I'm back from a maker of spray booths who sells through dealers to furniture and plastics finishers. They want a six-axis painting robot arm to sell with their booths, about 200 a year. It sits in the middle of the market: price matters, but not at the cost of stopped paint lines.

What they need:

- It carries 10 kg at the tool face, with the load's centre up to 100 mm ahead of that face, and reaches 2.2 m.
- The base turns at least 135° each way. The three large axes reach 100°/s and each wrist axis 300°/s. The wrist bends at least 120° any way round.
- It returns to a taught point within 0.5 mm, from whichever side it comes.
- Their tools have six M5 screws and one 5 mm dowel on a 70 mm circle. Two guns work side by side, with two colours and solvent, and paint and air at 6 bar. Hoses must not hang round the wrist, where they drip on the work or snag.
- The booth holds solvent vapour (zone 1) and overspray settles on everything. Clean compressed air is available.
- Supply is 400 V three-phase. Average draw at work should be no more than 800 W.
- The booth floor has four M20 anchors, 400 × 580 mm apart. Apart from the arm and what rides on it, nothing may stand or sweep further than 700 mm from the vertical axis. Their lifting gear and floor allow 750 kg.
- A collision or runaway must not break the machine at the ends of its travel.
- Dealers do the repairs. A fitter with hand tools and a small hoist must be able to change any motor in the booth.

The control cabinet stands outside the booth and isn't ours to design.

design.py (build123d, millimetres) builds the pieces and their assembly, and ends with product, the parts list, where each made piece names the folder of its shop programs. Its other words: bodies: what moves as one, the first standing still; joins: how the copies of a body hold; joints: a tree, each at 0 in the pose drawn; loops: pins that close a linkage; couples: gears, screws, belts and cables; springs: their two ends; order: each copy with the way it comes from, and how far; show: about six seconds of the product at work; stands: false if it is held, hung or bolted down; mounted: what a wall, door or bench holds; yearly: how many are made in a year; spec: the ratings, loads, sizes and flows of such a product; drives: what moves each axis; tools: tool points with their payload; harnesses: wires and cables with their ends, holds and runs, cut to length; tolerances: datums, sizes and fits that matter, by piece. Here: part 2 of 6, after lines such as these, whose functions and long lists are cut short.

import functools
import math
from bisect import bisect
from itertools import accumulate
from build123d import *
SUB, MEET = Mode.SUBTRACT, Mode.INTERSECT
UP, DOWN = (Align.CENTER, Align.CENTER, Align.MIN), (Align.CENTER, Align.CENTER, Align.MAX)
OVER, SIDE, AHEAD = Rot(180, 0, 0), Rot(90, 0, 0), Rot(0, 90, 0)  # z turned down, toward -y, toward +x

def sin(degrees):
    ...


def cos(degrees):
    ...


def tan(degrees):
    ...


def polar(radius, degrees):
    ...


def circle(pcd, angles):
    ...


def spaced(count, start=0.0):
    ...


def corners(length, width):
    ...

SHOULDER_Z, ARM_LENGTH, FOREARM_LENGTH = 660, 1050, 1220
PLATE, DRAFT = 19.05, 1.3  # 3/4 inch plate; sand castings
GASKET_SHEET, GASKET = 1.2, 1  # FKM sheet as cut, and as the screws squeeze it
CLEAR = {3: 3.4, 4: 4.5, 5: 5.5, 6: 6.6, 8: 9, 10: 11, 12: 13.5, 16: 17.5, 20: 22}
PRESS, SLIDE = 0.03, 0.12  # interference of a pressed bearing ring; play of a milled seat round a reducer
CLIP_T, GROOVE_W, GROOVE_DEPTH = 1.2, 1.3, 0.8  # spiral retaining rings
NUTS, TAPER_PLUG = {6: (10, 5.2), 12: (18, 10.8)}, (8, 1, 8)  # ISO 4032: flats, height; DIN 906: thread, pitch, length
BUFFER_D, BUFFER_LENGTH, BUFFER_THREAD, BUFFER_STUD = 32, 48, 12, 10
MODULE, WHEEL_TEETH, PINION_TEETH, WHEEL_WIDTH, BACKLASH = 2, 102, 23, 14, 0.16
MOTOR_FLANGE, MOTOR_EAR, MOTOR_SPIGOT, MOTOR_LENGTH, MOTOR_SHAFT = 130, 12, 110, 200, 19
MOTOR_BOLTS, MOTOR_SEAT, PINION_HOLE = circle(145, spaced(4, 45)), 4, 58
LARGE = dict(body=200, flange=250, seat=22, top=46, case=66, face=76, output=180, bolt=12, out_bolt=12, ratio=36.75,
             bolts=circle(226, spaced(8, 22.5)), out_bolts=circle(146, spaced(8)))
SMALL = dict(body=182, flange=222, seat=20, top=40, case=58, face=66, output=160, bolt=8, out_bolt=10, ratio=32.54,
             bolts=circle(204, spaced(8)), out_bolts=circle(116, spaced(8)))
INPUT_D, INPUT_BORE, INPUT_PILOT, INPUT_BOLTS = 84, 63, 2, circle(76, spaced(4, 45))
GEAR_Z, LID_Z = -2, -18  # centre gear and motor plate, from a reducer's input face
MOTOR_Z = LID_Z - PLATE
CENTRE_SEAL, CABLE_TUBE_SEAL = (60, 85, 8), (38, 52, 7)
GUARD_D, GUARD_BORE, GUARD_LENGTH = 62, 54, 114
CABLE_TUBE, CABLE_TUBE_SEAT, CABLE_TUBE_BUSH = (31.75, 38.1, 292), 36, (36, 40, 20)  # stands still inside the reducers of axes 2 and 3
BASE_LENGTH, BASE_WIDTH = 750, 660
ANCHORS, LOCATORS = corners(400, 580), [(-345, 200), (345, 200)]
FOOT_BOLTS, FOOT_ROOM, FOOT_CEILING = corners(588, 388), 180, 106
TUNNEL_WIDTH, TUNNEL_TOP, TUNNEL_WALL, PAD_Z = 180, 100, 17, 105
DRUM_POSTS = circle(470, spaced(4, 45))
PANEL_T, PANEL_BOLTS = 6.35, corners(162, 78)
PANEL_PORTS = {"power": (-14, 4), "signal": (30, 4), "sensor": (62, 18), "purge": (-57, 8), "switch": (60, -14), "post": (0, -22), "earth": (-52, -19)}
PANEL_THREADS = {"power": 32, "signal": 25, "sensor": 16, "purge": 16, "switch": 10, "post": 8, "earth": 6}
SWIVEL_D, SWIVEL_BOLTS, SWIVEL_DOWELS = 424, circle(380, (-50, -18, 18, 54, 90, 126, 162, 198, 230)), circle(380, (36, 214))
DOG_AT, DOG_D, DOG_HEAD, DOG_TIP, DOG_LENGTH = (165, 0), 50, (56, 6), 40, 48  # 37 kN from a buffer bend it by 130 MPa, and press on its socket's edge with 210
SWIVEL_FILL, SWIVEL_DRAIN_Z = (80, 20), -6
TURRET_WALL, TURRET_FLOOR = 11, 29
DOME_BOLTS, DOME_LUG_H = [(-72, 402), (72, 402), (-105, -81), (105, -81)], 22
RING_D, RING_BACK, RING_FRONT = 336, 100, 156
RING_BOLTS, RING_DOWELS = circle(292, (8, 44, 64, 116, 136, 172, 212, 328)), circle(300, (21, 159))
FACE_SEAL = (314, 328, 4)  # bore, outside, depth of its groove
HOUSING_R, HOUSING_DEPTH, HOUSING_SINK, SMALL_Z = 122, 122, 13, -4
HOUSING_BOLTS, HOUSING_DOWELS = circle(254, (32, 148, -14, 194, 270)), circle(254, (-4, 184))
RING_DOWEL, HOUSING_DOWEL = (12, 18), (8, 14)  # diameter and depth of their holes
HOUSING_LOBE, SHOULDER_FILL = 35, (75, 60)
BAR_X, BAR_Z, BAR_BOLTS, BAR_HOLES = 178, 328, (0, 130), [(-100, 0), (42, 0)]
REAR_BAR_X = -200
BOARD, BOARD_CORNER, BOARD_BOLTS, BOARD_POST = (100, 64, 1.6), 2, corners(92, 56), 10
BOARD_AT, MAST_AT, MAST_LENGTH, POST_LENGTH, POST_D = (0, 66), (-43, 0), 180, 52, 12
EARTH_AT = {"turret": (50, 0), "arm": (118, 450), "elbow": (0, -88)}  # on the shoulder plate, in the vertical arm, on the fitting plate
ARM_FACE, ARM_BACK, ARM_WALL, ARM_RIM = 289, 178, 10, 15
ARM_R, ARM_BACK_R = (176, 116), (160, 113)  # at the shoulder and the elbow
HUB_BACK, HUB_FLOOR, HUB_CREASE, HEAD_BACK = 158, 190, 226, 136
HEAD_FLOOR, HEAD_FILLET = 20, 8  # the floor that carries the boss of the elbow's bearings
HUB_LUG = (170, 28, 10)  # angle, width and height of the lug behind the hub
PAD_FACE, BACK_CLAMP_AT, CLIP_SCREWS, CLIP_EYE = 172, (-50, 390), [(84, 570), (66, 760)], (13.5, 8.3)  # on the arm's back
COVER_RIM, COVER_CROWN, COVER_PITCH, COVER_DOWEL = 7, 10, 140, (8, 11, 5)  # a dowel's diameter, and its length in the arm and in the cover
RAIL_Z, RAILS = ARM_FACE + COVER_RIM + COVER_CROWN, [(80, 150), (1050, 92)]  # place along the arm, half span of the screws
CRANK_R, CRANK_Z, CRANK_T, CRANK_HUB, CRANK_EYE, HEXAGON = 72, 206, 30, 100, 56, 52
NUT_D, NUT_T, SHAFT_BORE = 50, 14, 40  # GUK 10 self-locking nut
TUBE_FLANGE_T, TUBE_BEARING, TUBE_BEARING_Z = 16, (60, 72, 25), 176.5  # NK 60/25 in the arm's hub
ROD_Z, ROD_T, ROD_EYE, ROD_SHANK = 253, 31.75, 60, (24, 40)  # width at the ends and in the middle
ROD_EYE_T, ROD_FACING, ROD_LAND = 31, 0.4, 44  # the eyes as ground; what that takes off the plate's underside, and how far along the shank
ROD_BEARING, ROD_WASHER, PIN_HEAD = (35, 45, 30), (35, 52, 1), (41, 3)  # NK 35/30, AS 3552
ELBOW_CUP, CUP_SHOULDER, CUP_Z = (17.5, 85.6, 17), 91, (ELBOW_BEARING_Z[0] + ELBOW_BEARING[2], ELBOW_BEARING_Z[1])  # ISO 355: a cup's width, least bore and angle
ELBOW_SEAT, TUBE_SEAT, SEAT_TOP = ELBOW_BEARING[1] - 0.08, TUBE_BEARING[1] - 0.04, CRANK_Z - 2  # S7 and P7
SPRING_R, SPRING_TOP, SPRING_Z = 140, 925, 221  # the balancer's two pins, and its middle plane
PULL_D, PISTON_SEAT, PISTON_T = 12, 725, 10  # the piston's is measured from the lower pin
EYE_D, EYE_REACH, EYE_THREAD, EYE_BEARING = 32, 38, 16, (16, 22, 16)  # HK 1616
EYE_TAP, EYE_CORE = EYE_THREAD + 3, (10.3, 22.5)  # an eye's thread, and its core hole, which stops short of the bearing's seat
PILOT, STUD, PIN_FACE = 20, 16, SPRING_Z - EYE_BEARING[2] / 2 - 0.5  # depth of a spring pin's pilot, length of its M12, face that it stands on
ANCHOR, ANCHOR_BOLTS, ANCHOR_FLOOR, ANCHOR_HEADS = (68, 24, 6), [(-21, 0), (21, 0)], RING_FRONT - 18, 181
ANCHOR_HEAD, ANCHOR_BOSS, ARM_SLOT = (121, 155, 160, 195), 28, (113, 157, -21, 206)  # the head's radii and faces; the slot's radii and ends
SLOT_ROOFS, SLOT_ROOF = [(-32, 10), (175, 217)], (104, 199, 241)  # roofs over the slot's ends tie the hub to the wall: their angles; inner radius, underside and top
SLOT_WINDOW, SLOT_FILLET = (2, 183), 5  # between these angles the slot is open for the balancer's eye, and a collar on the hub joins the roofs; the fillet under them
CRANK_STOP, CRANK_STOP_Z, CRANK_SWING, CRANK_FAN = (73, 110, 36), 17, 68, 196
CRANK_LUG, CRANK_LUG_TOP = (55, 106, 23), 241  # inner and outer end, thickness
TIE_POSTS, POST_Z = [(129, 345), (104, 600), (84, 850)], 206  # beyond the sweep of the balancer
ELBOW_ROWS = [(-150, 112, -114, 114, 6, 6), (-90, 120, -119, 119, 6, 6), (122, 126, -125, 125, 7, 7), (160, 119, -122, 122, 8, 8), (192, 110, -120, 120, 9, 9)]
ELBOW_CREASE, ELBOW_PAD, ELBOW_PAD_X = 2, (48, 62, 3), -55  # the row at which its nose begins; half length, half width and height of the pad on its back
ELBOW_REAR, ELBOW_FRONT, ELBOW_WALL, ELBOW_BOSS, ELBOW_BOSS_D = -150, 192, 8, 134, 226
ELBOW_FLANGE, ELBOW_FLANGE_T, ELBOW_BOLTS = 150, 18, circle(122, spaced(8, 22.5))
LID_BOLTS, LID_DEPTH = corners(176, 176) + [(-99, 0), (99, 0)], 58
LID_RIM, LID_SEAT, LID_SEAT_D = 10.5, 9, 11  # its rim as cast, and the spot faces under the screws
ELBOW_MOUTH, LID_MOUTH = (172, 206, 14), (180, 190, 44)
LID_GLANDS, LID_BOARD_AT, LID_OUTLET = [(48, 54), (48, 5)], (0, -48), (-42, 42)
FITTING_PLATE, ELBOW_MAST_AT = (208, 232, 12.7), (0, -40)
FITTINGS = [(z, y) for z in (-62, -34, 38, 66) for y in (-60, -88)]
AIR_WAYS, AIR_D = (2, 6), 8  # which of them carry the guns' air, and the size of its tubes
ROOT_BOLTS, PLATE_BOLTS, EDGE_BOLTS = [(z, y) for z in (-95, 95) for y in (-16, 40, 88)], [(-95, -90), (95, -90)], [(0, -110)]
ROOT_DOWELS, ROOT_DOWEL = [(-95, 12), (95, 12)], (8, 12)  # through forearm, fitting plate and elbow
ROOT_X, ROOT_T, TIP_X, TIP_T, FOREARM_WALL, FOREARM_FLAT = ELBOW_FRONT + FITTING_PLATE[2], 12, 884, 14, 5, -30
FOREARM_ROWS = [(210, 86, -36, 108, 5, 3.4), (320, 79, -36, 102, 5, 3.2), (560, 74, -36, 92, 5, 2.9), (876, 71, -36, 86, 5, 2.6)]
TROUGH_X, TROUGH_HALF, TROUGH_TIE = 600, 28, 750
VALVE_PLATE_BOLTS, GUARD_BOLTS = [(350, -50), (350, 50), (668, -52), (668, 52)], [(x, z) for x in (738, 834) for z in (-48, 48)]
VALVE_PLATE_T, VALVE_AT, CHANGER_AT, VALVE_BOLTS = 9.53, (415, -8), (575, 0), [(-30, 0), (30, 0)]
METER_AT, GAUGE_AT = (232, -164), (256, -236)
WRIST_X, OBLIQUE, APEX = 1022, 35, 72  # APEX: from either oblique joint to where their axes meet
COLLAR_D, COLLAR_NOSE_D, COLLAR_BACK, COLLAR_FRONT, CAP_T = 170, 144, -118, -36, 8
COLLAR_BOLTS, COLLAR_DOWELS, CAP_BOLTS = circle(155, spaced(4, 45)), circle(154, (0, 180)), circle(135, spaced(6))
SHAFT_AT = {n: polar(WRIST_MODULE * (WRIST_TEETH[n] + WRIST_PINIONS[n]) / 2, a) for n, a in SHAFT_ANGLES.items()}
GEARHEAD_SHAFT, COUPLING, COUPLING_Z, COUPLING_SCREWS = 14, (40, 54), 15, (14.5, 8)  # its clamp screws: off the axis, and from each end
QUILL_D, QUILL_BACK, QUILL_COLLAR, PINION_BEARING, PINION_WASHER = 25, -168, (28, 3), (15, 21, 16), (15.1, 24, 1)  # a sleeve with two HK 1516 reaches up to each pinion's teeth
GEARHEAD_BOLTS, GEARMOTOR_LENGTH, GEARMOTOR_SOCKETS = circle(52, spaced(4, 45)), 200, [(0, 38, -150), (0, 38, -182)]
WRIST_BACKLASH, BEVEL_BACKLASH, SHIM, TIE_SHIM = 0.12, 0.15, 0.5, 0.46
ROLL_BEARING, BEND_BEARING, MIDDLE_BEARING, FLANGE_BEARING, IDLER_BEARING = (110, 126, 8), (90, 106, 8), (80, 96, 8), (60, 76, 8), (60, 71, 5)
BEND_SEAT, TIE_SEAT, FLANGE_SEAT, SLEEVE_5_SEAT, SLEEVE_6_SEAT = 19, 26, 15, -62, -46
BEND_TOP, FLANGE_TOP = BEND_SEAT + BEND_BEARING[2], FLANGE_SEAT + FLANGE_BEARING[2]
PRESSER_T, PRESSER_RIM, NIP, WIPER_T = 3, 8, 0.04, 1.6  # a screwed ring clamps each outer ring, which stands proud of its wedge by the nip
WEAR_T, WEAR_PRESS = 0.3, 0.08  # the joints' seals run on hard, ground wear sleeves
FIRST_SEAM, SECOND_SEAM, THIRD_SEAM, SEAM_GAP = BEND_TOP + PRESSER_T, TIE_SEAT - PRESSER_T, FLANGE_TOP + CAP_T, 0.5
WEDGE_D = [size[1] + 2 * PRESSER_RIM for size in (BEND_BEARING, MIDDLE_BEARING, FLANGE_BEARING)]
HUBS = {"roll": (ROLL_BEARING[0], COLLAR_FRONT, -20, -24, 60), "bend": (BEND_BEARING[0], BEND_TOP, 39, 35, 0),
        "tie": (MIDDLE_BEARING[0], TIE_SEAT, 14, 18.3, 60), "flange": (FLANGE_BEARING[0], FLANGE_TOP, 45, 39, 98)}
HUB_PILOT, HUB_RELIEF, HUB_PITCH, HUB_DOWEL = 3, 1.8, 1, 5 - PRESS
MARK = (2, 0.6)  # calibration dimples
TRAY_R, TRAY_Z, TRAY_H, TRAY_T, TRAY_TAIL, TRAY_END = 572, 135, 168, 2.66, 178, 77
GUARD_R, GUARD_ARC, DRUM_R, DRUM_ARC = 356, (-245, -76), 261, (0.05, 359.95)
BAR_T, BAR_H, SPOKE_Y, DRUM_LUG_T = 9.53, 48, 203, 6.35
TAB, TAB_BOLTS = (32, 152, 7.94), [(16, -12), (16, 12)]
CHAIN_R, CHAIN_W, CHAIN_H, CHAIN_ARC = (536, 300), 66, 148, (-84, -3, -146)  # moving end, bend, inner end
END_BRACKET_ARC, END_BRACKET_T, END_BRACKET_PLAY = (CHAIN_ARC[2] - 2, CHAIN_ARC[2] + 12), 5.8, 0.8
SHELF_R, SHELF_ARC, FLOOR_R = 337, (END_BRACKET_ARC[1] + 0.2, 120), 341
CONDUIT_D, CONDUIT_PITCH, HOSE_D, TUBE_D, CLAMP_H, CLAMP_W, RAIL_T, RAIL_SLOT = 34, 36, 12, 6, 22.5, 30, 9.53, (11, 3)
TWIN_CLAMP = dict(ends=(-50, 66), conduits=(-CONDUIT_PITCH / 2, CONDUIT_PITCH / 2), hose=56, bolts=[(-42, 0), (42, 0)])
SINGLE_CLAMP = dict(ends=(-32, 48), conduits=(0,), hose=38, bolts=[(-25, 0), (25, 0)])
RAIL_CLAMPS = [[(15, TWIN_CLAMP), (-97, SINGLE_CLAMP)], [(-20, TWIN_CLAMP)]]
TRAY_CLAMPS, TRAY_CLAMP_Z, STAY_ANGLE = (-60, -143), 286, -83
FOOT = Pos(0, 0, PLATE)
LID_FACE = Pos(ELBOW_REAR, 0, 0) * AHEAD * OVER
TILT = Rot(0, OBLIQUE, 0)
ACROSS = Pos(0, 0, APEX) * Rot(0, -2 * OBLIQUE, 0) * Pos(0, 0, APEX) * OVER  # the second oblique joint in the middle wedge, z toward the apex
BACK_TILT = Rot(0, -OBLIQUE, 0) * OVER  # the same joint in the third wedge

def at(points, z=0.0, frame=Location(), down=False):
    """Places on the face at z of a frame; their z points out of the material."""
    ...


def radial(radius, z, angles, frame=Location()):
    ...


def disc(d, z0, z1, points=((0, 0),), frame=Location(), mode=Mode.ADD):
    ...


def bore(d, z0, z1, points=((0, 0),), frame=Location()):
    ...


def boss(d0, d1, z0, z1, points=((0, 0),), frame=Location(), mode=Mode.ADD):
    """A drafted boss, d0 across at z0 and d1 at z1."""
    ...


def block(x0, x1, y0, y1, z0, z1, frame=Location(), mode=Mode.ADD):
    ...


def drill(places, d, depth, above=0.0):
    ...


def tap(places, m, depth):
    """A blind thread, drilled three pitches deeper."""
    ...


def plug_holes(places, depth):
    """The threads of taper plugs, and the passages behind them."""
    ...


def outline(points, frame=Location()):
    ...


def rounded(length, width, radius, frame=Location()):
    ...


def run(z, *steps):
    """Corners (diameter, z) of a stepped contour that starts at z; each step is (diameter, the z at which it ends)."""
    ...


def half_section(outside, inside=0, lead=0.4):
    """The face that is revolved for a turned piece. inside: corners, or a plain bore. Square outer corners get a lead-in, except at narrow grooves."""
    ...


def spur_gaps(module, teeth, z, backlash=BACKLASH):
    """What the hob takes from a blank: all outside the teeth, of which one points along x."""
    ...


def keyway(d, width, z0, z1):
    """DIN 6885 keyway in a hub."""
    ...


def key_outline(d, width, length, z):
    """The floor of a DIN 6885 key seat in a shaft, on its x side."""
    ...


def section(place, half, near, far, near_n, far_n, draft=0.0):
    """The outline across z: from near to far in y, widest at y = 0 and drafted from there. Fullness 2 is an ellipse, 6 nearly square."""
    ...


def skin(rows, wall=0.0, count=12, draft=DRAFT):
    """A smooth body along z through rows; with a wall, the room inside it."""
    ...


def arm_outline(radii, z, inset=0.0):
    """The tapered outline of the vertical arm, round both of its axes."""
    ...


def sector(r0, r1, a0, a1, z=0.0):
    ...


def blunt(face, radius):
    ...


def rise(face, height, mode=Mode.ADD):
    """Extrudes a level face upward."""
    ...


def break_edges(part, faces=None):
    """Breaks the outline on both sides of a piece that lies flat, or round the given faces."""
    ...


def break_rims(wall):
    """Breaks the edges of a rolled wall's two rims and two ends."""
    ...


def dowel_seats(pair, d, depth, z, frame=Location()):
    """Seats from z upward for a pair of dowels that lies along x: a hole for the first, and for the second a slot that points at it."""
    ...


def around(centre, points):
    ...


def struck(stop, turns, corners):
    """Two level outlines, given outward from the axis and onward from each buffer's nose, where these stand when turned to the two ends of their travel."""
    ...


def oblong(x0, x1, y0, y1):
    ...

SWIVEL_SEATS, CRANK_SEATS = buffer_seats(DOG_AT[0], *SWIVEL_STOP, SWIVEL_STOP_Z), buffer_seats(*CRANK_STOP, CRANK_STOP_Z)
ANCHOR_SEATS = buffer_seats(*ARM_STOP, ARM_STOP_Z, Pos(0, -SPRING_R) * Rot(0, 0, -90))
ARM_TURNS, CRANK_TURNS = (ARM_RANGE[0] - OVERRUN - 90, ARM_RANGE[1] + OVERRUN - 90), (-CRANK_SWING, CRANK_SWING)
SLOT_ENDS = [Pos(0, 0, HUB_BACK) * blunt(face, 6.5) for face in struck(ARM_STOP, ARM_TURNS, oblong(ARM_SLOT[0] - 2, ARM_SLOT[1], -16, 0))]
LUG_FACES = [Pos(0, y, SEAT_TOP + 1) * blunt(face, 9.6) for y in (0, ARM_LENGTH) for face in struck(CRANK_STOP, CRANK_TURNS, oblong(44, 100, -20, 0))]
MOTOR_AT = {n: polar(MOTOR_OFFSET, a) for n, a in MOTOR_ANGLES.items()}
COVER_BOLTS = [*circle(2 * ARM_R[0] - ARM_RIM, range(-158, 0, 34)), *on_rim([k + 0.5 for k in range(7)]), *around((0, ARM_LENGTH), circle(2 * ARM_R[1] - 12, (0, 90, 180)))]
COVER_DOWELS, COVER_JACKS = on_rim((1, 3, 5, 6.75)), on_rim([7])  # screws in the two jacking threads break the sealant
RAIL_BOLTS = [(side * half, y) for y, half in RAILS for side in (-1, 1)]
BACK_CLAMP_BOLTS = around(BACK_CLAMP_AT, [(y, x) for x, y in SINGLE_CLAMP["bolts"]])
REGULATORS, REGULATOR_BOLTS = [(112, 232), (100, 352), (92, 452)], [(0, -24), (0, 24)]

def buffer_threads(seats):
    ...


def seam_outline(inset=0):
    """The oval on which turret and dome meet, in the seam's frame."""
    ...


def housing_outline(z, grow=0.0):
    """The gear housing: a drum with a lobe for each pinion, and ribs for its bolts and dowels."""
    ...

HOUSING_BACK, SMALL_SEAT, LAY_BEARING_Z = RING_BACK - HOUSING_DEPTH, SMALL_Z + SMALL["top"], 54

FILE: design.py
@functools.cache
def arm_body():
    head = [(0, ARM_LENGTH)]
    with BuildPart() as p:
        loft([arm_outline(ARM_R, ARM_FACE), arm_outline(ARM_BACK_R, ARM_BACK + 9), arm_outline(ARM_BACK_R, ARM_BACK + 3, 3), arm_outline(ARM_BACK_R, ARM_BACK, 9)], ruled=True)
        revolve(half_section([(RING_D - 4, HUB_BACK), (2 * ARM_R[0] - 2, HUB_CREASE), (2 * ARM_R[0] + 2, ARM_FACE)], lead=0), Axis.Z)
        boss(2 * ARM_R[1] - 3, 2 * ARM_R[1] + 2, ARM_BACK - 2, ARM_FACE, head)
        boss(2 * ARM_R[1] - 12, 2 * ARM_R[1] - 3, HEAD_BACK, ARM_BACK - 2, head)
        loft([rounded(20, width, 2, Pos(0, ARM_LENGTH, z) * Pos(ARM_R[1] - 10 + out, 0)) for width, out, z in ((24, 2.5, ARM_FACE), (14, -0.5, HEAD_BACK + 8))])  # calibration rib
        loft([rounded(2 * HUB_LUG[2] - less, HUB_LUG[1] - less, 3, Rot(0, 0, HUB_LUG[0]) * Pos(ARM_R[0], 0, z)) for less, z in ((0, ARM_FACE), (3, HUB_CREASE + 4))])
        boss(40, 54, ARM_BACK - 18, ARM_BACK + 1, [(0, SPRING_TOP)])
        boss(24, 27, PAD_FACE, ARM_BACK + 1, CLIP_SCREWS)
        for x, y in [*REGULATORS, BACK_CLAMP_AT]:
            loft([rounded(30 + grow, 66 + grow, 8, Pos(x, y, z)) for grow, z in ((0, PAD_FACE), (3, ARM_BACK + 1))])
    return p.part


@functools.cache
def arm_room():
    head, floor = [(0, ARM_LENGTH)], ARM_BACK + ARM_WALL
    with BuildPart() as slot:
        rise(blunt(sector(*ARM_SLOT, HUB_BACK - 3), 8), SLOT_ROOF[1] - HUB_BACK + 3)
        fillet(slot.edges().group_by(Axis.Z)[-1], SLOT_FILLET)
    with BuildPart() as p:
        loft([arm_outline(ARM_R, ARM_FACE + 4, ARM_RIM), arm_outline(ARM_R, ARM_FACE - 15, ARM_RIM), arm_outline(ARM_R, ARM_FACE - 19, ARM_WALL + 1),
              arm_outline(ARM_BACK_R, floor + 5, ARM_WALL), arm_outline(ARM_BACK_R, floor, ARM_WALL + 5)], ruled=True)
        boss(318, 326, floor + 3, ARM_FACE - 22)
        boss(196, 200, HEAD_BACK + HEAD_FLOOR, floor + 6, head)
        boss(134, 126, HEAD_BACK, SEAT_TOP, head, mode=SUB)
        fillet(p.edges().group_by(Axis.Z)[0], HEAD_FILLET)
        rise(Pos(0, ARM_LENGTH) * sector(60, CRANK_R + ROD_EYE / 2 + 3, 98, 205, ROD_Z - 4), ARM_FACE - ROD_Z + 8)  # room for the rod's eye
        bore(RING_D, ARM_BACK, HUB_FLOOR + 4)
        boss(104, 98, HUB_FLOOR, SEAT_TOP, mode=SUB)
        for lug in struck(CRANK_STOP, CRANK_TURNS, oblong(*CRANK_LUG[:2], -2, CRANK_LUG[2])):
            for y, z in ((0, HUB_FLOOR), (ARM_LENGTH, HEAD_BACK)):
                rise(Pos(0, y, z) * blunt(lug, 2), CRANK_LUG_TOP - z, SUB)
        boss(48, 40, ARM_BACK, PIN_FACE + 2, [(0, SPRING_TOP)], mode=SUB)
        boss(26, 22, ARM_BACK, POST_Z, [*TIE_POSTS, EARTH_AT["arm"]], mode=SUB)
        for arc in SLOT_ROOFS:
            for radius, top in ((SLOT_ROOF[0] - 16, SEAT_TOP - 1), SLOT_ROOF[::2]):
                rise(blunt(sector(radius, ARM_R[0], *arc, HUB_FLOOR), 5), top - HUB_FLOOR, SUB)
        rise(sector(SLOT_ROOF[0], ARM_SLOT[0], *SLOT_WINDOW, HUB_FLOOR), SLOT_ROOF[2] - HUB_FLOOR, SUB)  # collar
        rise(blunt(sector(*ARM_SLOT[:2], *SLOT_WINDOW, HUB_FLOOR), EYE_D / 2), SLOT_ROOF[2] - HUB_FLOOR)
        add(slot.part)
        disc(TUBE_BEARING[0] + 4, HUB_BACK - 3, CRANK_Z)
        disc(CUP_SHOULDER - 5, HEAD_BACK - 3, CRANK_Z, head)
    return p.part


def pin_seat(point):
    """The pilot bore and the thread of a spring pin."""
    tap(at([point], PIN_FACE), 12, PILOT + STUD + 3)
    drill(at([point], PIN_FACE), EYE_BEARING[0], PILOT)


def make_arm():
    head, seat = [(0, ARM_LENGTH)], RING_BACK + LARGE["face"]
    with BuildPart() as p:
        add(arm_body())
        add(arm_room(), mode=SUB)
        bore(LARGE["flange"] + 6, HUB_BACK, HUB_BACK + 3)
        bore(LARGE["body"] + 6, HUB_BACK, seat - 6)
        bore(LARGE["output"] + SLIDE, HUB_BACK, seat)
        bore(CLEAR[12], seat, HUB_FLOOR, LARGE["out_bolts"])
        bore(26, HUB_FLOOR, HUB_FLOOR + 5, LARGE["out_bolts"])
        bore(TUBE_SEAT, seat, TUBE_BEARING_Z + TUBE_BEARING[2])
        for d, z0, z1 in ((ELBOW_SEAT, HEAD_BACK, CUP_Z[0]), (CUP_SHOULDER, *CUP_Z), (ELBOW_SEAT, CUP_Z[1], SEAT_TOP)):
            bore(d, z0, z1, head)
        for d, z, inward, centre in ((TUBE_SEAT, seat, 2, (0, 0)), (ELBOW_SEAT, HEAD_BACK, 2, head[0]), (ELBOW_SEAT, SEAT_TOP, -2, head[0])):
            boss(d + 2, d - 2, z, z + inward, [centre], mode=SUB)  # lead-in
        tap(at(COVER_BOLTS, ARM_FACE), 5, 10.5)
        drill(at(COVER_DOWELS, ARM_FACE), *COVER_DOWEL[:2])
        for clearing in SLOT_ENDS + LUG_FACES:
            rise(clearing, SLOT_ROOF[1] - HUB_BACK - 1, SUB)
        bore(46, PIN_FACE, PIN_FACE + 3, [(0, SPRING_TOP)])
        pin_seat((0, SPRING_TOP))
        bore(10.3, HEAD_BACK, PIN_FACE, [(0, SPRING_TOP)])  # drilled through: a screw holds the casting down by it
        tap(at(TIE_POSTS, POST_Z), 8, 14)
        tap(at([EARTH_AT["arm"]], POST_Z), 6, 10)
        tap(at([spot for centre in REGULATORS for spot in around(centre, REGULATOR_BOLTS)] + CLIP_SCREWS, PAD_FACE, down=True), 5, 9.5)
        bore(6, PAD_FACE, ARM_BACK + ARM_WALL, BACK_CLAMP_BOLTS)
    return p.part


@functools.cache
def arm_cover_body():
    """Its joint face lies on z = 0."""
    with BuildPart() as p:
        loft([arm_outline(ARM_R, z, inset) for z, inset in ((0, 0), (COVER_RIM - 1.5, 0.3), (COVER_RIM, 1.6))], ruled=True)
        loft([arm_outline(ARM_R, z, inset) for z, inset in ((COVER_RIM, ARM_RIM), (COVER_RIM + 6, 42), (COVER_RIM + COVER_CROWN, 90))])
        boss(24, 21, 2, RAIL_Z - ARM_FACE, RAIL_BOLTS)
    return p.part


def arm_cover_room():
    return Solid.make_loft([arm_outline(ARM_R, z, inset).outer_wire() for z, inset in ((-4, ARM_RIM + 1), (1.3, ARM_RIM + 2), (3.5, 36), (6.5, 60), (COVER_CROWN - 1, 92))], ruled=True)


COVER_SOCKET = COVER_DOWEL[0] + 0.3, COVER_DOWEL[2] + 0.5


def make_arm_cover():
    with BuildPart() as p:
        add(arm_cover_body())
        add(arm_cover_room(), mode=SUB)
        bore(CLEAR[5], 0, COVER_RIM, COVER_BOLTS)
        drill(at(COVER_DOWELS, down=True), *COVER_SOCKET)
        bore(5, 0, COVER_RIM, COVER_JACKS)
        bore(6, 0, RAIL_Z - ARM_FACE, RAIL_BOLTS)
    return p.part


def elbow_skin():
    return [AHEAD * skin(rows) for rows in (ELBOW_ROWS[:ELBOW_CREASE + 1], ELBOW_ROWS[ELBOW_CREASE:])]


def elbow_pad():
    length, width, height = ELBOW_PAD
    with BuildPart() as p:
        rise(Pos(ELBOW_PAD_X, 0) * Face(section(ELBOW_ROWS[0][1], length, -width, width, 5, 5, DRAFT)), 20)
        add(Pos(0, 0, height) * elbow_skin()[0], mode=MEET)
    return p.part


@functools.cache
def elbow_body():
    with BuildPart() as p:
        add(elbow_skin())
        add(elbow_pad())
        boss(ELBOW_BOSS_D + 4, ELBOW_BOSS_D, 70, ELBOW_BOSS, frame=SIDE)
        loft([rounded(22 + grow, 14 + grow, 2, SIDE * Rot(0, 0, 45) * Pos(ELBOW_BOSS_D / 2, 0, z)) for grow, z in ((4, 104), (0, ELBOW_BOSS - 1))])  # calibration lug
    return p.part


@functools.cache
def elbow_room():
    with BuildPart() as p:
        add(AHEAD * skin(ELBOW_ROWS, ELBOW_WALL))
        block(ELBOW_REAR + 18, ELBOW_FRONT - 26, -200, 200, -200, 200, mode=MEET)
        boss(156, 190, ELBOW_BOSS - ELBOW_FLANGE_T - 26, 120, frame=SIDE, mode=SUB)
        extrude(rounded(*ELBOW_MOUTH, Pos(ELBOW_FRONT - 28, 0, 0) * AHEAD), 32)
        extrude(rounded(*LID_MOUTH, LID_FACE * Pos(0, 0, -20)), 24)
    return p.part


def make_elbow_housing():
    with BuildPart() as p:
        add(elbow_body())
        add(elbow_room(), mode=SUB)
        bore(ELBOW_FLANGE, ELBOW_BOSS - ELBOW_FLANGE_T, ELBOW_BOSS, frame=SIDE)
        bore(60, 80, ELBOW_BOSS, frame=SIDE)
        tap(at(ELBOW_BOLTS, ELBOW_BOSS - ELBOW_FLANGE_T, SIDE), 10, 18.5)
        tap(at(ROOT_BOLTS + PLATE_BOLTS, ELBOW_FRONT, AHEAD), 8, 17.5)
        tap(at(EDGE_BOLTS, ELBOW_FRONT, AHEAD), 5, 14)
        dowel_seats(ROOT_DOWELS, *ROOT_DOWEL, ELBOW_FRONT - ROOT_DOWEL[1], AHEAD)
        tap(at(LID_BOLTS, 0, LID_FACE), 6, 12)
    return p.part


def elbow_lid_body():
    """Its joint face lies on z = 0."""
    _, half, near, far, *full = ELBOW_ROWS[0]
    with BuildPart() as p:
        loft([Face(section(z, half - less, near + less, far - less, *full, DRAFT)) for z, less in ((0, 0), (LID_RIM, 0.5))])
        loft([rounded(184 - less, 200 - less, 54 - less / 2, Pos(0, 0, z)) for z, less in ((LID_RIM, 0), (LID_DEPTH - 8, 10), (LID_DEPTH, 26))], ruled=True)
    return p.part


def elbow_lid_room():
    with BuildPart() as p:
        loft([rounded(170 - less, 186 - less, 47 - less / 2, Pos(0, 0, z)) for z, less in ((-4, 0), (LID_DEPTH - 13, 10), (LID_DEPTH - 9, 18))], ruled=True)
        boss(11, 14, LID_DEPTH - 22, LID_DEPTH - 6, around(LID_BOARD_AT, BOARD_BOLTS), mode=SUB)
    return p.part


def make_elbow_lid():
    with BuildPart() as p:
        add(elbow_lid_body())
        add(elbow_lid_room(), mode=SUB)
        bore(CLEAR[6], 0, LID_SEAT, LID_BOLTS)
        bore(LID_SEAT_D, LID_SEAT, LID_RIM, LID_BOLTS)
        bore(32, 0, LID_DEPTH, LID_GLANDS)  # M32 x 1.5
        bore(20, 0, LID_DEPTH, [LID_OUTLET])  # M20 x 1.5: the purge air leaves here, behind the last motor and board
        tap(at(around(LID_BOARD_AT, BOARD_BOLTS), LID_DEPTH - 22, down=True), 3, 8)
    return p.part


def trough(grow=0.0):
    """The hose trough in the forearm's flat side, which deepens toward the wrist's bore."""
    half = TROUGH_HALF + grow
    ends = [(TROUGH_X - 5 * grow, FOREARM_FLAT - 2), (TIP_X - TIP_T - 20, TROUGH_HALF + grow), (TIP_X - TIP_T, TROUGH_HALF + grow)]
    return Solid.make_loft([rounded(2 * half, 160, half - 1, Pos(x, deep - 80, 0) * AHEAD).outer_wire() for x, deep in ends], ruled=True)


@functools.cache
def forearm_body():
    with BuildPart() as p:
        add(AHEAD * skin(FOREARM_ROWS))
        block(0, 1000, -100, FOREARM_FLAT, -100, 100, mode=SUB)
        add(trough(), mode=SUB)
        extrude(rounded(FITTING_PLATE[0], 144, 14, Pos(ROOT_X, FOREARM_FLAT + 72, 0) * AHEAD), ROOT_T)
        disc(COLLAR_D, TIP_X - TIP_T, TIP_X, frame=AHEAD)
    return p.part


@functools.cache
def forearm_room():
    with BuildPart() as p:
        add(AHEAD * skin([(ROOT_X - 4, *FOREARM_ROWS[0][1:]), *FOREARM_ROWS[1:]], FOREARM_WALL))
        block(0, TIP_X - TIP_T, FOREARM_FLAT + 8, 200, -100, 100, mode=MEET)
        add(trough(FOREARM_WALL), mode=SUB)
    return p.part


KEY_HOLES = at([(ELBOW_FRONT + COUPLING_Z + COUPLING[1] - COUPLING_SCREWS[1], COUPLING_SCREWS[0] * (1 if x > 1 else -1) - x) for x, _ in SHAFT_AT.values()], -FOREARM_FLAT, SIDE)  # a key reaches the couplings here


def make_forearm():
    with BuildPart() as p:
        add(forearm_body())
        add(forearm_room(), mode=SUB)
        bore(CLEAR[8], ROOT_X, ROOT_X + ROOT_T, ROOT_BOLTS, AHEAD)
        bore(2 * TROUGH_HALF - 2, TIP_X - TIP_T, TIP_X, frame=AHEAD)
        dowel_seats(ROOT_DOWELS, ROOT_DOWEL[0], ROOT_T, ROOT_X, AHEAD)
        bore(QUILL_D + 1, WRIST_X + QUILL_BACK - 3, TIP_X, SHAFT_AT.values(), AHEAD)
        plug_holes(KEY_HOLES, 9)
        tap(at(COLLAR_BOLTS[:2], TIP_X, AHEAD), 6, 11)
        bore(6, TIP_X - TIP_T, TIP_X, COLLAR_BOLTS[2:], AHEAD)
        drill(at(COLLAR_DOWELS, TIP_X, AHEAD), 5, 9)
        drill(at(VALVE_PLATE_BOLTS + GUARD_BOLTS, -FOREARM_FLAT, SIDE), 5, 9)
    return p.part


def ring_face(d, frame):
    return frame * Face(Wire.make_circle(d / 2))


def wedge_1_body(d=WEDGE_D[0], rear=COLLAR_FRONT + CAP_T + SEAM_GAP, front=BEND_TOP - NIP):
    """An elbow from axis 4 into the first oblique axis."""
    reach = 19.6
    with BuildPart() as p:
        disc(d, rear, -reach)
        revolve(ring_face(d, Pos(0, 0, -reach)), Axis((reach / tan(OBLIQUE / 2), 0, -reach), (0, 1, 0)), OBLIQUE)
        disc(d, reach, front, frame=TILT)
    return p.part


# the middle wedge: circles that fan out from its narrow side, from the first oblique face to the second
FAN_D, FAN_ENDS = (WEDGE_D[0], 118, 114, 112.5, WEDGE_D[1]), (Vector(-WEDGE_D[0] / 2, 0, FIRST_SEAM + SEAM_GAP), (ACROSS * Pos(-WEDGE_D[1] / 2, 0, TIE_SEAT + NIP)).position)
FAN = [Pos(FAN_ENDS[0] + (FAN_ENDS[1] - FAN_ENDS[0]) * k / 4) * Rot(0, -OBLIQUE * k / 2, 0) * Pos(d / 2, 0, 0) for k, d in enumerate(FAN_D)]


def wedge_2_body(diameters=FAN_D):
    return Solid.make_loft([ring_face(d, frame).outer_wire() for d, frame in zip(diameters, FAN)])


def wedge_3_body(diameters=(WEDGE_D[1], 102, WEDGE_D[2])):
    fan = [BACK_TILT * Pos(0, 0, SECOND_SEAM - SEAM_GAP) * OVER, Pos(5, 0, 1.5) * Rot(0, -OBLIQUE / 2 - 2, 0), Pos(0, 0, FLANGE_TOP - NIP)]
    return Solid.make_loft([ring_face(d, frame).outer_wire() for d, frame in zip(diameters, fan)])


TIE_BOLTS, TIE_DOWELS = circle(90, range(108, 253, 36)), circle(90, (126, 234))  # at the peak of both axes a dowel bears 3.9 kN, and a screw 1.3
COLLAR_PLUG, WEDGE_PLUG = radial(COLLAR_D / 2 - 0.3, -90, [-106])[0], radial(FAN_D[2] / 2 - 0.3, 0, [-16], FAN[2])[0]  # the wrist is greased through these


def presser_bolts(size):
    return circle(size[1] + PRESSER_RIM, spaced(8, 22.5))


def hub_dowels(hub, radius=0, frame=Location()):
    *_, z, angle = HUBS[hub]
    return radial(radius, z, spaced(3, angle), frame)


def hub_thread(hub):
    """Diameter and pitch of a hub's fine thread, its start at the hub's end, and its run-out in the relief."""
    d, face, end, *_ = HUBS[hub]
    return d - 2, HUB_PITCH, end, face + math.copysign(HUB_PILOT + HUB_RELIEF / 2, end - face)


def hub_end(hub):
    """Corners of a hub beyond its bearing: pilot, relief and thread, in rising order."""
    d, face, end, *_ = HUBS[hub]
    way = 1 if end > face else -1
    return run(face, (d - 0.01, face + way * HUB_PILOT), (d - 3.6, face + way * (HUB_PILOT + HUB_RELIEF)), (d - 2, end))[1:][::way]


def hub_socket(hub):
    """The bore that takes it, as (diameter, depth): pilot, thread and run-out."""
    d, face, end, *_ = HUBS[hub]
    return (d, HUB_PILOT + 1), (d - 2, abs(end - face) + 0.5), (d - 2 - 1.1 * HUB_PITCH, abs(end - face) + 2.5)


def screwed_on(hub, frame=Location()):
    d, face, end, *_ = HUBS[hub]
    for size, depth in hub_socket(hub):
        drill(at([(0, 0)], face, frame, end > face), size, depth)
    drill(hub_dowels(hub, d / 2, frame), HUB_DOWEL, 3, 20)


def neck(hub):
    """Diameter of the neck that bears on the inner ring, under its wear sleeve."""
    return HUBS[hub][0] + 5 - 2 * WEAR_T


WEDGE_MARK = radial(WEDGE_D[0] / 2, BEND_TOP - 3, [120], TILT)[0]

def make_wedge_1():
    with BuildPart() as p:
        add(wedge_1_body())
        disc(neck("roll"), COLLAR_FRONT, COLLAR_FRONT + 9)
        screwed_on("roll")
        bore(98, COLLAR_FRONT, -8)
        bore(66, -8, 10)
        bore(66, -10, 0, frame=TILT)
        bore(101, -TIE_SHIM, BEND_TOP, frame=TILT)
        bore(BEND_BEARING[1] - PRESS, BEND_SEAT - SHIM, BEND_TOP, frame=TILT)
        tap(at(TIE_BOLTS, -TIE_SHIM, TILT), 4, 12)
        drill(at(TIE_DOWELS, -TIE_SHIM, TILT), 6, 11)
        tap(at(presser_bolts(BEND_BEARING), BEND_TOP - NIP, TILT), 3, 6)
        drill([WEDGE_MARK], *MARK)
    return p.part


def make_wedge_2():
    with BuildPart() as p:
        add(wedge_2_body())
        disc(neck("bend"), BEND_TOP, FIRST_SEAM + 1)
        add(wedge_2_body((76, 76, 76, 76, 76)), mode=SUB)
        screwed_on("bend")
        bore(86, BEND_SEAT, 54)
        bore(91, 0, 54, frame=ACROSS)
        bore(MIDDLE_BEARING[1] - PRESS, 0, TIE_SEAT + MIDDLE_BEARING[2] + SHIM, frame=ACROSS)
        tap(at(presser_bolts(MIDDLE_BEARING), TIE_SEAT + NIP, ACROSS, True), 3, 6)
        plug_holes([WEDGE_PLUG], 20)
    return p.part


def make_wedge_3():
    with BuildPart() as p:
        add(wedge_3_body())
        disc(neck("tie"), SECOND_SEAM - 1, TIE_SEAT, frame=BACK_TILT)
        screwed_on("tie", BACK_TILT)
        bore(68, -10.5, TIE_SEAT, frame=BACK_TILT)
        bore(71, -10.5, FLANGE_TOP)
        bore(FLANGE_BEARING[1] - PRESS, FLANGE_SEAT - SHIM, FLANGE_TOP)
        tap(at(presser_bolts(FLANGE_BEARING), FLANGE_TOP - NIP), 3, 6.5)
    return p.part


# ================================================================ plates and sheet
def make_base_plate():
    with BuildPart() as p:
        rise(rounded(BASE_LENGTH, BASE_WIDTH, 8), PLATE)
        bore(CLEAR[20], 0, PLATE, ANCHORS)  # M20 floor anchors
        bore(16, 0, PLATE, FOOT_BOLTS)
        bore(25, 0, PLATE, LOCATORS)
        break_edges(p)
    return p.part


def make_panel():
    with BuildPart() as p:
        rise(rounded(TUNNEL_WIDTH - 2, TUNNEL_TOP - 6, 6), PANEL_T)
        bore(CLEAR[6], 0, PANEL_T, PANEL_BOLTS)
        for port, d in PANEL_THREADS.items():
            bore(d, 0, PANEL_T, [PANEL_PORTS[port]])
    return p.part


def make_panel_gasket():
    with BuildPart() as p:
        rise(rounded(TUNNEL_WIDTH - 2, TUNNEL_TOP - 6, 6), GASKET_SHEET)
        rise(rounded(TUNNEL_WIDTH - 2 * TUNNEL_WALL + 2, TUNNEL_TOP - 2 * TUNNEL_WALL + 2, 12), GASKET_SHEET, SUB)
        bore(CLEAR[5], 0, GASKET_SHEET, PANEL_BOLTS)
    return p.part


def make_dome_gasket():
    with BuildPart() as p:
        rise(seam_outline(1), GASKET_SHEET)
        disc(28, 0, GASKET_SHEET, DOME_BOLTS)
        rise(seam_outline(TURRET_WALL + 4), GASKET_SHEET, SUB)
        bore(CLEAR[8], 0, GASKET_SHEET, DOME_BOLTS)
    return p.part


def make_lid_gasket():
    with BuildPart() as p:
        rise(rounded(218, 222, 36), GASKET_SHEET)
        rise(rounded(182, 192, 45), GASKET_SHEET, SUB)
        bore(CLEAR[6], 0, GASKET_SHEET, LID_BOLTS)
    return p.part


def make_cover_plate(size, margin, thickness, window=False):
    with BuildPart() as p:
        rise(rounded(*size, margin), thickness)
        bore(CLEAR[4], 0, thickness, corners(size[0] - 2 * margin, size[1] - 2 * margin))
        if window:
            rise(rounded(size[0] - 30, size[1] - 26, 10), thickness, SUB)
    return p.part


def motor_seat(centre):
    bore(MOTOR_SPIGOT, MOTOR_Z, MOTOR_Z + MOTOR_SEAT, [centre])  # IEC 60072 flange, 110 spigot on a 145 circle
    bore(PINION_HOLE, MOTOR_Z, LID_Z, [centre])
    bore(8, MOTOR_Z, LID_Z, around(centre, MOTOR_BOLTS))


def make_swivel_plate():
    with BuildPart() as p:
        disc(SWIVEL_D, MOTOR_Z, LID_Z)
        motor_seat(MOTOR_AT[1])
        bore(GUARD_D, MOTOR_Z, LID_Z)
        bore(CLEAR[10], MOTOR_Z, LID_Z, SWIVEL_BOLTS)
        bore(8, MOTOR_Z, LID_Z, SWIVEL_DOWELS + [MAST_AT])
        bore(TAPER_PLUG[0], MOTOR_Z, LID_Z, [SWIVEL_FILL])
    return p.part


def make_shoulder_plate():
    with BuildPart() as p:
        rise(housing_outline(MOTOR_Z, 1), PLATE)
        rise(rounded(260, 144, 14, Pos(0, MOTOR_AT[2][1] + 10, MOTOR_Z)), PLATE)
        for n in (2, 3):
            motor_seat(MOTOR_AT[n])
        bore(CABLE_TUBE_SEAT, MOTOR_Z, LID_Z)
        bore(CLEAR[8], MOTOR_Z, LID_Z, HOUSING_BOLTS)
        bore(14, MOTOR_Z, MOTOR_Z + HOUSING_SINK, HOUSING_BOLTS)
        dowel_seats(HOUSING_DOWELS, HOUSING_DOWEL[0], PLATE, MOTOR_Z)
        bore(8, MOTOR_Z, LID_Z, [MAST_AT])
        bore(TAPER_PLUG[0], MOTOR_Z, LID_Z, [SHOULDER_FILL])
        tap(at(around(BOARD_AT, BOARD_BOLTS), MOTOR_Z, down=True), 3, 8)
        tap(at([EARTH_AT["turret"]], MOTOR_Z, down=True), 6, 10)
    return p.part


def make_rod():
    """Straight between its eyes; narrow at the ends, where the cables leave the two hollow shafts."""
    end, middle = (width / 2 for width in ROD_SHANK)
    eyes, side = [(0, 0), (0, ARM_LENGTH)], [(end, 0), (end, 110), (middle, 350), (middle, ARM_LENGTH - 350), (end, ARM_LENGTH - 110), (end, ARM_LENGTH)]
    with BuildPart() as p:
        rise(outline(side + [(-x, y) for x, y in side[::-1]]), ROD_T)
        disc(ROD_EYE, 0, ROD_T, eyes)
        fillet([edge for edge in p.edges().filter_by(Axis.Z) if abs(abs(edge.center().X) - end) < 0.01 and abs(edge.center().Y - ARM_LENGTH / 2) > ARM_LENGTH / 2 - ROD_EYE], 20)
        bore(ROD_BEARING[1] - PRESS / 2, 0, ROD_T, eyes)
        with Locations(*at(eyes, ROD_FACING, down=True), *at(eyes, ROD_FACING + ROD_EYE_T)):
            Box(2 * ROD_LAND, 2 * ROD_LAND, 2, align=UP, mode=SUB)
    return p.part


def hexagon(across, z):
    return outline([(*polar(across / 2 / cos(30), a), z) for a in spaced(6)])


CRANK_H, PIN_SEAT = ROD_Z - ROD_WASHER[2] - CRANK_Z, ROD_BEARING[0] - 0.08


def make_crank():
    """Its web fans out beside the eye, to a seat for a buffer on each side."""
    (_, angle, back), hub, pin = CRANK_STOP, CRANK_HUB / 2, [(-CRANK_R, 0)]
    side = [(Rot(0, 0, angle) * Pos(u, v)).position for u, v in ((hub, 0), (hub, back), (2 * CRANK_FAN, back))]
    with BuildPart() as p:
        rise(outline([(v.X, v.Y) for v in side] + [(v.X, -v.Y) for v in side[::-1]]), CRANK_T)
        disc(CRANK_FAN, 0, CRANK_T, mode=MEET)
        fillet(p.edges().filter_by(Axis.Z).filter_by_position(Axis.X, side[1].X - 1, side[1].X + 1), 6.5)
        disc(CRANK_HUB, 0, CRANK_T)
        disc(CRANK_EYE, 0, CRANK_H, pin)
        rise(hexagon(HEXAGON, 0), CRANK_T, SUB)
        bore(PIN_SEAT, 0, CRANK_H, pin)
        bore(PIN_HEAD[0] + 1, 0, PIN_HEAD[1], pin)
        buffer_threads(CRANK_SEATS)
    return p.part


def make_anchor_block():
    """Stands in a pocket of the shoulder ring: it carries the balancer's lower pin, and the two buffers of axis 2."""
    inner, outer, under, top = ANCHOR_HEAD
    with BuildPart() as p:
        rise(Pos(0, -SPRING_R) * sector(inner, outer, 60, 120, under), top - under)
        for seat in ANCHOR_SEATS:
            block(-40, 40, -40, 40, 0, BUFFER_LENGTH, seat, SUB)
        rise(rounded(*ANCHOR, Pos(0, 0, ANCHOR_FLOOR)), under - ANCHOR_FLOOR)
        disc(ANCHOR_BOSS, top, PIN_FACE)
        buffer_threads(ANCHOR_SEATS)
        bore(CLEAR[12], ANCHOR_FLOOR, PIN_FACE, ANCHOR_BOLTS)
        bore(19, ANCHOR_HEADS, PIN_FACE, ANCHOR_BOLTS)
        pin_seat((0, 0))
    return p.part


def make_spring_eye():
    half = EYE_BEARING[2] / 2
    with BuildPart() as p:
        disc(EYE_D, -half, half)
        block(0, EYE_REACH, -EYE_D / 2, EYE_D / 2, -half, half)
        bore(EYE_BEARING[1] - PRESS, -half, half)
        drill(radial(EYE_REACH, 0, [0]), PULL_D, EYE_TAP)
        drill(radial(EYE_REACH, 0, [0]), *EYE_CORE)
    return p.part


def make_fitting_plate():
    thickness = FITTING_PLATE[2]
    with BuildPart() as p:
        rise(rounded(*FITTING_PLATE[:2], 20), thickness)
        bore(CLEAR[8], 0, thickness, ROOT_BOLTS + PLATE_BOLTS)
        bore(CLEAR[5], 0, thickness, EDGE_BOLTS)
        bore(14, 0, thickness, FITTINGS)  # M14 x 1 bulkhead unions
        bore(16, 0, thickness, [FITTINGS[k] for k in AIR_WAYS])  # M16 x 1
        bore(8, 0, thickness, ROOT_DOWELS + [ELBOW_MAST_AT])
        bore(6, 0, thickness, [EARTH_AT["elbow"]])
        for centre in SHAFT_AT.values():
            bore(40, 0, thickness, [centre])  # spigot of a size 60 gearhead
            bore(CLEAR[5], 0, thickness, around(centre, GEARHEAD_BOLTS))
    return p.part


def make_valve_plate():
    with BuildPart() as p:
        rise(outline([(176, -196), (238, -200), (238, -272), (274, -272), (296, -190), (366, -62), (420, -44), (640, -36), (652, -64), (682, -64), (682, -38), (650, -28), (650, 28),
                      (682, 38), (682, 64), (652, 64), (640, 36), (420, 36), (364, 62), (334, 62), (322, -50), (272, -132), (176, -132)]), VALVE_PLATE_T)
        fillet(p.edges().filter_by(Axis.Z), 8)
        bore(CLEAR[5], 0, VALVE_PLATE_T, VALVE_PLATE_BOLTS)
        bore(5, 0, VALVE_PLATE_T, [spot for centre in (VALVE_AT, CHANGER_AT, METER_AT) for spot in around(centre, VALVE_BOLTS)] + around(GAUGE_AT, REGULATOR_BOLTS))
        break_edges(p)
    return p.part


def make_hose_guard():
    with BuildPart() as p:
        rise(rounded(176, 116, 8, Pos(778, 0)), 2)
        bore(CLEAR[5], 0, 2, GUARD_BOLTS)
        bore(CLEAR[5], 0, 2, [(TROUGH_TIE, -8), (TROUGH_TIE, 8)])  # for a tie round the gun lines
    return p.part


def make_rail(k):
    half = RAILS[k][1]
    with BuildPart() as p:
        rise(rounded(2 * half + 22, 24, 3), RAIL_T)
        block(-2 * half, 2 * half, -RAIL_SLOT[0] / 2, RAIL_SLOT[0] / 2, RAIL_T - RAIL_SLOT[1], RAIL_T, mode=SUB)
        bore(CLEAR[6], 0, RAIL_T, [(-half, 0), (half, 0)])
        bore(6, 0, RAIL_T, [spot for x, clamp in RAIL_CLAMPS[k] for spot in around((x, 0), clamp["bolts"])])
    return p.part


def make_clamp_half(clamp):
    """The hoses run along y through z = 0."""
    a, b = clamp["ends"]
    with BuildPart() as p:
        extrude(outline([(a, 0), (a, 7 - CLAMP_H), (a + 2, -CLAMP_H), (b - 8, -CLAMP_H), (b, 8 - CLAMP_H), (b, 0)], SIDE), CLAMP_W / 2, both=True)
        bore(CONDUIT_D, -CLAMP_W, CLAMP_W, [(x, 0) for x in clamp["conduits"]], SIDE)
        bore(HOSE_D, -CLAMP_W, CLAMP_W, [(clamp["hose"], 0)], SIDE)
        bore(CLEAR[6], -CLAMP_H, 0, clamp["bolts"])
    return p.part


def tab_foot(radius, offset):
    """How far out a tab meets its wall, when its inner face lies that far beside axis 1."""
    return math.sqrt(radius ** 2 - offset ** 2)


FRONT_FACE, SPOKE_FACE = BAR_X + BAR_T, SPOKE_Y + BAR_T / 2
TAB_FOOT = {"front": tab_foot(TRAY_R, FRONT_FACE), "spoke": tab_foot(TRAY_R, SPOKE_FACE), "rear": tab_foot(GUARD_R, REAR_BAR_X + TAB[2]), "stay": -TAB[0] / 2}
# each tab: its bar, the way that this runs, the face that the tab lies on, and on which side
LAPS = [("front", -90, FRONT_FACE, 1), ("spoke", 0, -SPOKE_FACE, -1), ("spoke", 0, SPOKE_FACE, 1), ("front", 90, -FRONT_FACE, -1),
        ("stay", STAY_ANGLE + 90, -GUARD_R, -1), ("rear", -90, REAR_BAR_X, 1), ("rear", 90, -REAR_BAR_X, -1)]
TABS = [Rot(0, 0, angle) * Pos(TAB_FOOT[bar], face + (side > 0) * TAB[2], BAR_Z) * SIDE for bar, angle, face, side in LAPS]
STAY = Rot(0, 0, STAY_ANGLE + 90) * Pos(0, BAR_T - GUARD_R, BAR_Z) * SIDE
CHAIN_BOLTS = [place for z in (16, CHAIN_H - 12) for place in radial(TRAY_R, TRAY_Z + z, (CHAIN_ARC[0] + 1.5, CHAIN_ARC[0] + 4.5))]
END_BOLTS = [place for z in (30, CHAIN_H - 24) for place in radial(DRUM_R, TRAY_Z + z, (END_BRACKET_ARC[0] + 3, END_BRACKET_ARC[1] - 3))]
DRUM = FOOT * Pos(0, 0, PAD_Z) * Rot(0, 0, 180)
DRUM_HOLES = [DRUM.inverse() * place for place in END_BOLTS]
TRAY_CLAMP = [Pos(x, TRAY_T + CLAMP_H - TRAY_R, TRAY_CLAMP_Z) * SIDE * Rot(0, 0, turn) for x, turn in zip(TRAY_CLAMPS, (0, 180))]
TRAY_CLAMP_BOLTS = [place for frame, clamp in zip(TRAY_CLAMP, (TWIN_CLAMP, SINGLE_CLAMP)) for place in at(clamp["bolts"], CLAMP_H + TRAY_T, frame)]


def make_bar(name):
    """Lies flat; x = 0 is where it passes axis 1."""
    foot, across = TAB_FOOT[name], name in ("front", "rear")
    tip, laps = foot + TAB[0], around((foot, 0), TAB_BOLTS)
    ends = {"spoke": (FRONT_FACE, tip), "stay": (foot, (GUARD_R * cos(STAY_ANGLE) - BAR_X) / sin(STAY_ANGLE))}.get(name, (-tip, tip))
    with BuildPart() as p:
        block(*ends, -BAR_H / 2, BAR_H / 2, 0, BAR_T)
        if across:
            fillet(p.edges().filter_by(Axis.Z), 1)
        bore(6, 0, BAR_T, laps)
        if across:
            bore(6, 0, BAR_T, [(-x, y) for x, y in laps])
            bore(CLEAR[10], 0, BAR_T, [(y, 0) for y in BAR_BOLTS])
            break_edges(p)
        if name == "front":
            bore(CLEAR[6], 0, BAR_T, BAR_HOLES)
    return p.part


def make_tab():
    (width, length, thickness), top = TAB, BAR_H / 2
    with BuildPart() as p:
        rise(outline([(0, top), (0, top - length), (10, top - length), (width, top - length + 30), (width, top)]), thickness)
        bore(CLEAR[6], 0, thickness, TAB_BOLTS)
    return p.part


def make_tray_wall():
    with BuildPart() as p:
        rise(sector(TRAY_R - TRAY_T, TRAY_R, -90, TRAY_END, TRAY_Z), TRAY_H)
        block(-TRAY_TAIL, 0, -TRAY_R, TRAY_T - TRAY_R, TRAY_Z, TRAY_Z + TRAY_H)
        break_rims(p)
        drill(CHAIN_BOLTS + TRAY_CLAMP_BOLTS, CLEAR[6], 4, 1)
    return p.part


def make_tray_floor():
    with BuildPart() as p:
        rise(sector(FLOOR_R, TRAY_R - TRAY_T, -90, TRAY_END), TRAY_T)
        rise(outline([(0, -FLOOR_R), (-24, -FLOOR_R), (-24, 150 - TRAY_R), (-TRAY_TAIL, 40 - TRAY_R), (-TRAY_TAIL, TRAY_T - TRAY_R), (0, TRAY_T - TRAY_R)]), TRAY_T)
        break_edges(p)
    return p.part


def make_chain_guard():
    with BuildPart() as p:
        rise(sector(GUARD_R - TRAY_T, GUARD_R, *GUARD_ARC), TRAY_H - TRAY_T)
        break_rims(p)
    return p.part


def make_drum():
    with BuildPart() as p:
        rise(sector(DRUM_R - TRAY_T, DRUM_R, *DRUM_ARC), TRAY_H + 4)
        break_rims(p)
        drill(DRUM_HOLES, CLEAR[6], 4, 1)
    return p.part


def make_shelf():
    with BuildPart() as p:
        rise(sector(DRUM_R, SHELF_R, *SHELF_ARC), TRAY_T)
        break_edges(p)
    return p.part


def make_drum_lug():
    with BuildPart() as p:
        block(218, DRUM_R, -20, 20, 0, DRUM_LUG_T)
        disc(2 * (DRUM_R - TRAY_T), 0, DRUM_LUG_T, mode=MEET)
        bore(CLEAR[8], 0, DRUM_LUG_T, [(math.hypot(*DRUM_POSTS[0]), 0)])
    return p.part


def make_board():
    with BuildPart() as p:
        rise(rounded(*BOARD[:2], BOARD_CORNER), BOARD[2])
        bore(3.2, 0, BOARD[2], BOARD_BOLTS)
    return p.part


# ================================================================ turned pieces of the main axes
ANCHOR_POCKET = rounded(ANCHOR[0] + SLIDE, ANCHOR[1] + 16 + SLIDE, ANCHOR[2], Pos(0, SPRING_R - 8, ANCHOR_FLOOR))  # open to the ring's bore


def make_shoulder_ring():
    seat, (inner, outer, deep) = RING_BACK + LARGE["seat"], FACE_SEAL
    with BuildPart() as p:
        revolve(half_section(run(RING_BACK, (RING_D, RING_FRONT)), run(RING_BACK, (LARGE["body"] + SLIDE, seat), (LARGE["flange"] + 2, RING_FRONT)), 0.8), Axis.Z)
        revolve(half_section(run(RING_FRONT - deep, (outer, RING_FRONT)), inner, 0), Axis.Z, mode=SUB)
        bore(12, RING_BACK, seat, LARGE["bolts"])
        bore(CLEAR[10], RING_BACK, RING_FRONT, RING_BOLTS)
        bore(17.5, RING_BACK + 30, RING_FRONT, RING_BOLTS)
        rise(ANCHOR_POCKET, RING_FRONT - ANCHOR_FLOOR, SUB)
        tap(at(around((0, SPRING_R), ANCHOR_BOLTS), ANCHOR_FLOOR), 12, 25)
        drill(at(RING_DOWELS, RING_BACK, down=True), *RING_DOWEL)
        tap(at(HOUSING_BOLTS, RING_BACK, down=True), 8, 15)
        dowel_seats(HOUSING_DOWELS, *HOUSING_DOWEL, RING_BACK)
    return p.part


def make_centre_gear():
    """Its face on the reducer's input lies on z = 0."""
    with BuildPart() as p:
        revolve(half_section(run(-WHEEL_WIDTH, (MODULE * (WHEEL_TEETH + 2), 0)), run(-WHEEL_WIDTH, (176, -8), (INPUT_BORE, -INPUT_PILOT), (INPUT_D + 0.04, 0))), Axis.Z)
        bore(CLEAR[5], -8, 0, INPUT_BOLTS)
        rise(spur_gaps(MODULE, WHEEL_TEETH, -WHEEL_WIDTH), WHEEL_WIDTH, SUB)
    return p.part


PINION_HUB, PINION_LENGTH, PINION_LOCK_Z = 17, 33, 9


def make_motor_pinion():
    with BuildPart() as p:
        revolve(half_section(run(0, (26, 2), (34, PINION_HUB), (MODULE * (PINION_TEETH + 2), PINION_LENGTH)), MOTOR_SHAFT), Axis.Z)
        rise(spur_gaps(MODULE, PINION_TEETH, PINION_HUB), PINION_LENGTH - PINION_HUB, SUB)
        keyway(MOTOR_SHAFT, 6, 0, PINION_LENGTH)
        drill(radial(18, PINION_LOCK_Z, [180]), 6, 10)
    return p.part


LAY_KEYS, LAY_MUFF_Z, LAY_MUFF_LENGTH = [(14, 5.5), (25, 82)], -30, 45


def make_layshaft():
    with BuildPart() as p:
        revolve(half_section(run(-4, (MOTOR_SHAFT - 0.02, 15), (25, LAY_BEARING_Z), (20.012, LAY_BEARING_Z + 12), (MOTOR_SHAFT - 0.02, 98))), Axis.Z)
        for length, z in LAY_KEYS:
            extrude(key_outline(MOTOR_SHAFT, 6, length, z), 6, mode=SUB)
    return p.part


def make_muff():
    with BuildPart() as p:
        revolve(half_section(run(0, (32, LAY_MUFF_LENGTH)), MOTOR_SHAFT), Axis.Z)
        keyway(MOTOR_SHAFT, 6, 0, LAY_MUFF_LENGTH)
        drill(radial(17, 12, [180]), 6, 16)
    return p.part


def make_guard_tube():
    """Keeps the cables from the gears of axis 1; the centre seal runs on its lower end."""
    with BuildPart() as p:
        revolve(half_section(run(-4, (GUARD_D + 8, 0), (GUARD_D + 0.06, 18), (CENTRE_SEAL[0], GUARD_LENGTH)), [(GUARD_BORE + 8, -4), (GUARD_BORE, 2), (GUARD_BORE, GUARD_LENGTH)], 1), Axis.Z)
    return p.part


def make_stop_dog():
    """Stands through the swivel housing, its head shut in under the swivel plate."""
    face = LARGE["seat"]
    with BuildPart() as p:
        revolve(half_section(run(LID_Z + 0.1, (DOG_HEAD[0], LID_Z + DOG_HEAD[1]), (DOG_D - 0.06, face + 2)) + run(face + 10, (DOG_TIP, face + DOG_LENGTH)), lead=1), Axis.Z)
    return p.part


CABLE_TUBE_LAND = PLATE, CABLE_TUBE[2] - CABLE_TUBE_BUSH[2] - 8


def make_cable_tube():
    """Held in the shoulder plate between its shoulder and a retaining ring. A cone leads it through its seal, and its far end runs in a bush of the torque tube."""
    (inner, _, length), tight, land = CABLE_TUBE, CABLE_TUBE_SEAT + PRESS, CABLE_TUBE_LAND[1]
    with BuildPart() as p:
        revolve(half_section(run(-5, (tight, -GROOVE_W), (CABLE_TUBE_SEAT - 2 * GROOVE_DEPTH, 0), (tight, PLATE), (CABLE_TUBE_SEAL[0], land)) + run(land + 4, (CABLE_TUBE_BUSH[0] - 0.06, length)),
                             [(inner + 2, -5), (inner + 0.6, -4), (inner, -2), (inner, length - 3), (inner + 0.6, length - 1), (inner + 2, length)], 0.3), Axis.Z)
    return p.part


CRANK_TOP = CRANK_Z + CRANK_T
NUT_END = [(NUT_D - 3, CRANK_TOP + 3), (NUT_D, CRANK_TOP + NUT_T + 1)]  # M50 x 1.5 with its relief


def flats(z):
    """The hexagon that a crank is drawn onto."""
    rise(ring_face(80, Pos(0, 0, z)) - hexagon(HEXAGON + PRESS, z), CRANK_TOP - 0.5 - z, SUB)


def make_torque_tube():
    """Bolted to the reducer of axis 3, and carried next to its crank by a needle bearing in the arm's hub."""
    face, d = SMALL_Z + SMALL["face"], TUBE_BEARING[0] - 0.03
    root = face + TUBE_FLANGE_T
    with BuildPart() as p:
        revolve(half_section(run(face - 5, (CENTRE_SEAL[1] - 0.03, face), (138, root)) + [(d + 12, root)] + run(root + 6, (d, CRANK_TOP - 0.5), *NUT_END),
                             run(face - 5, (CABLE_TUBE_SEAL[1], face + 3), (SHAFT_BORE, NUT_END[1][1])), 1), Axis.Z)
        flats(CRANK_Z)
        bore(CLEAR[10], face, root, SMALL["out_bolts"])
    return p.part
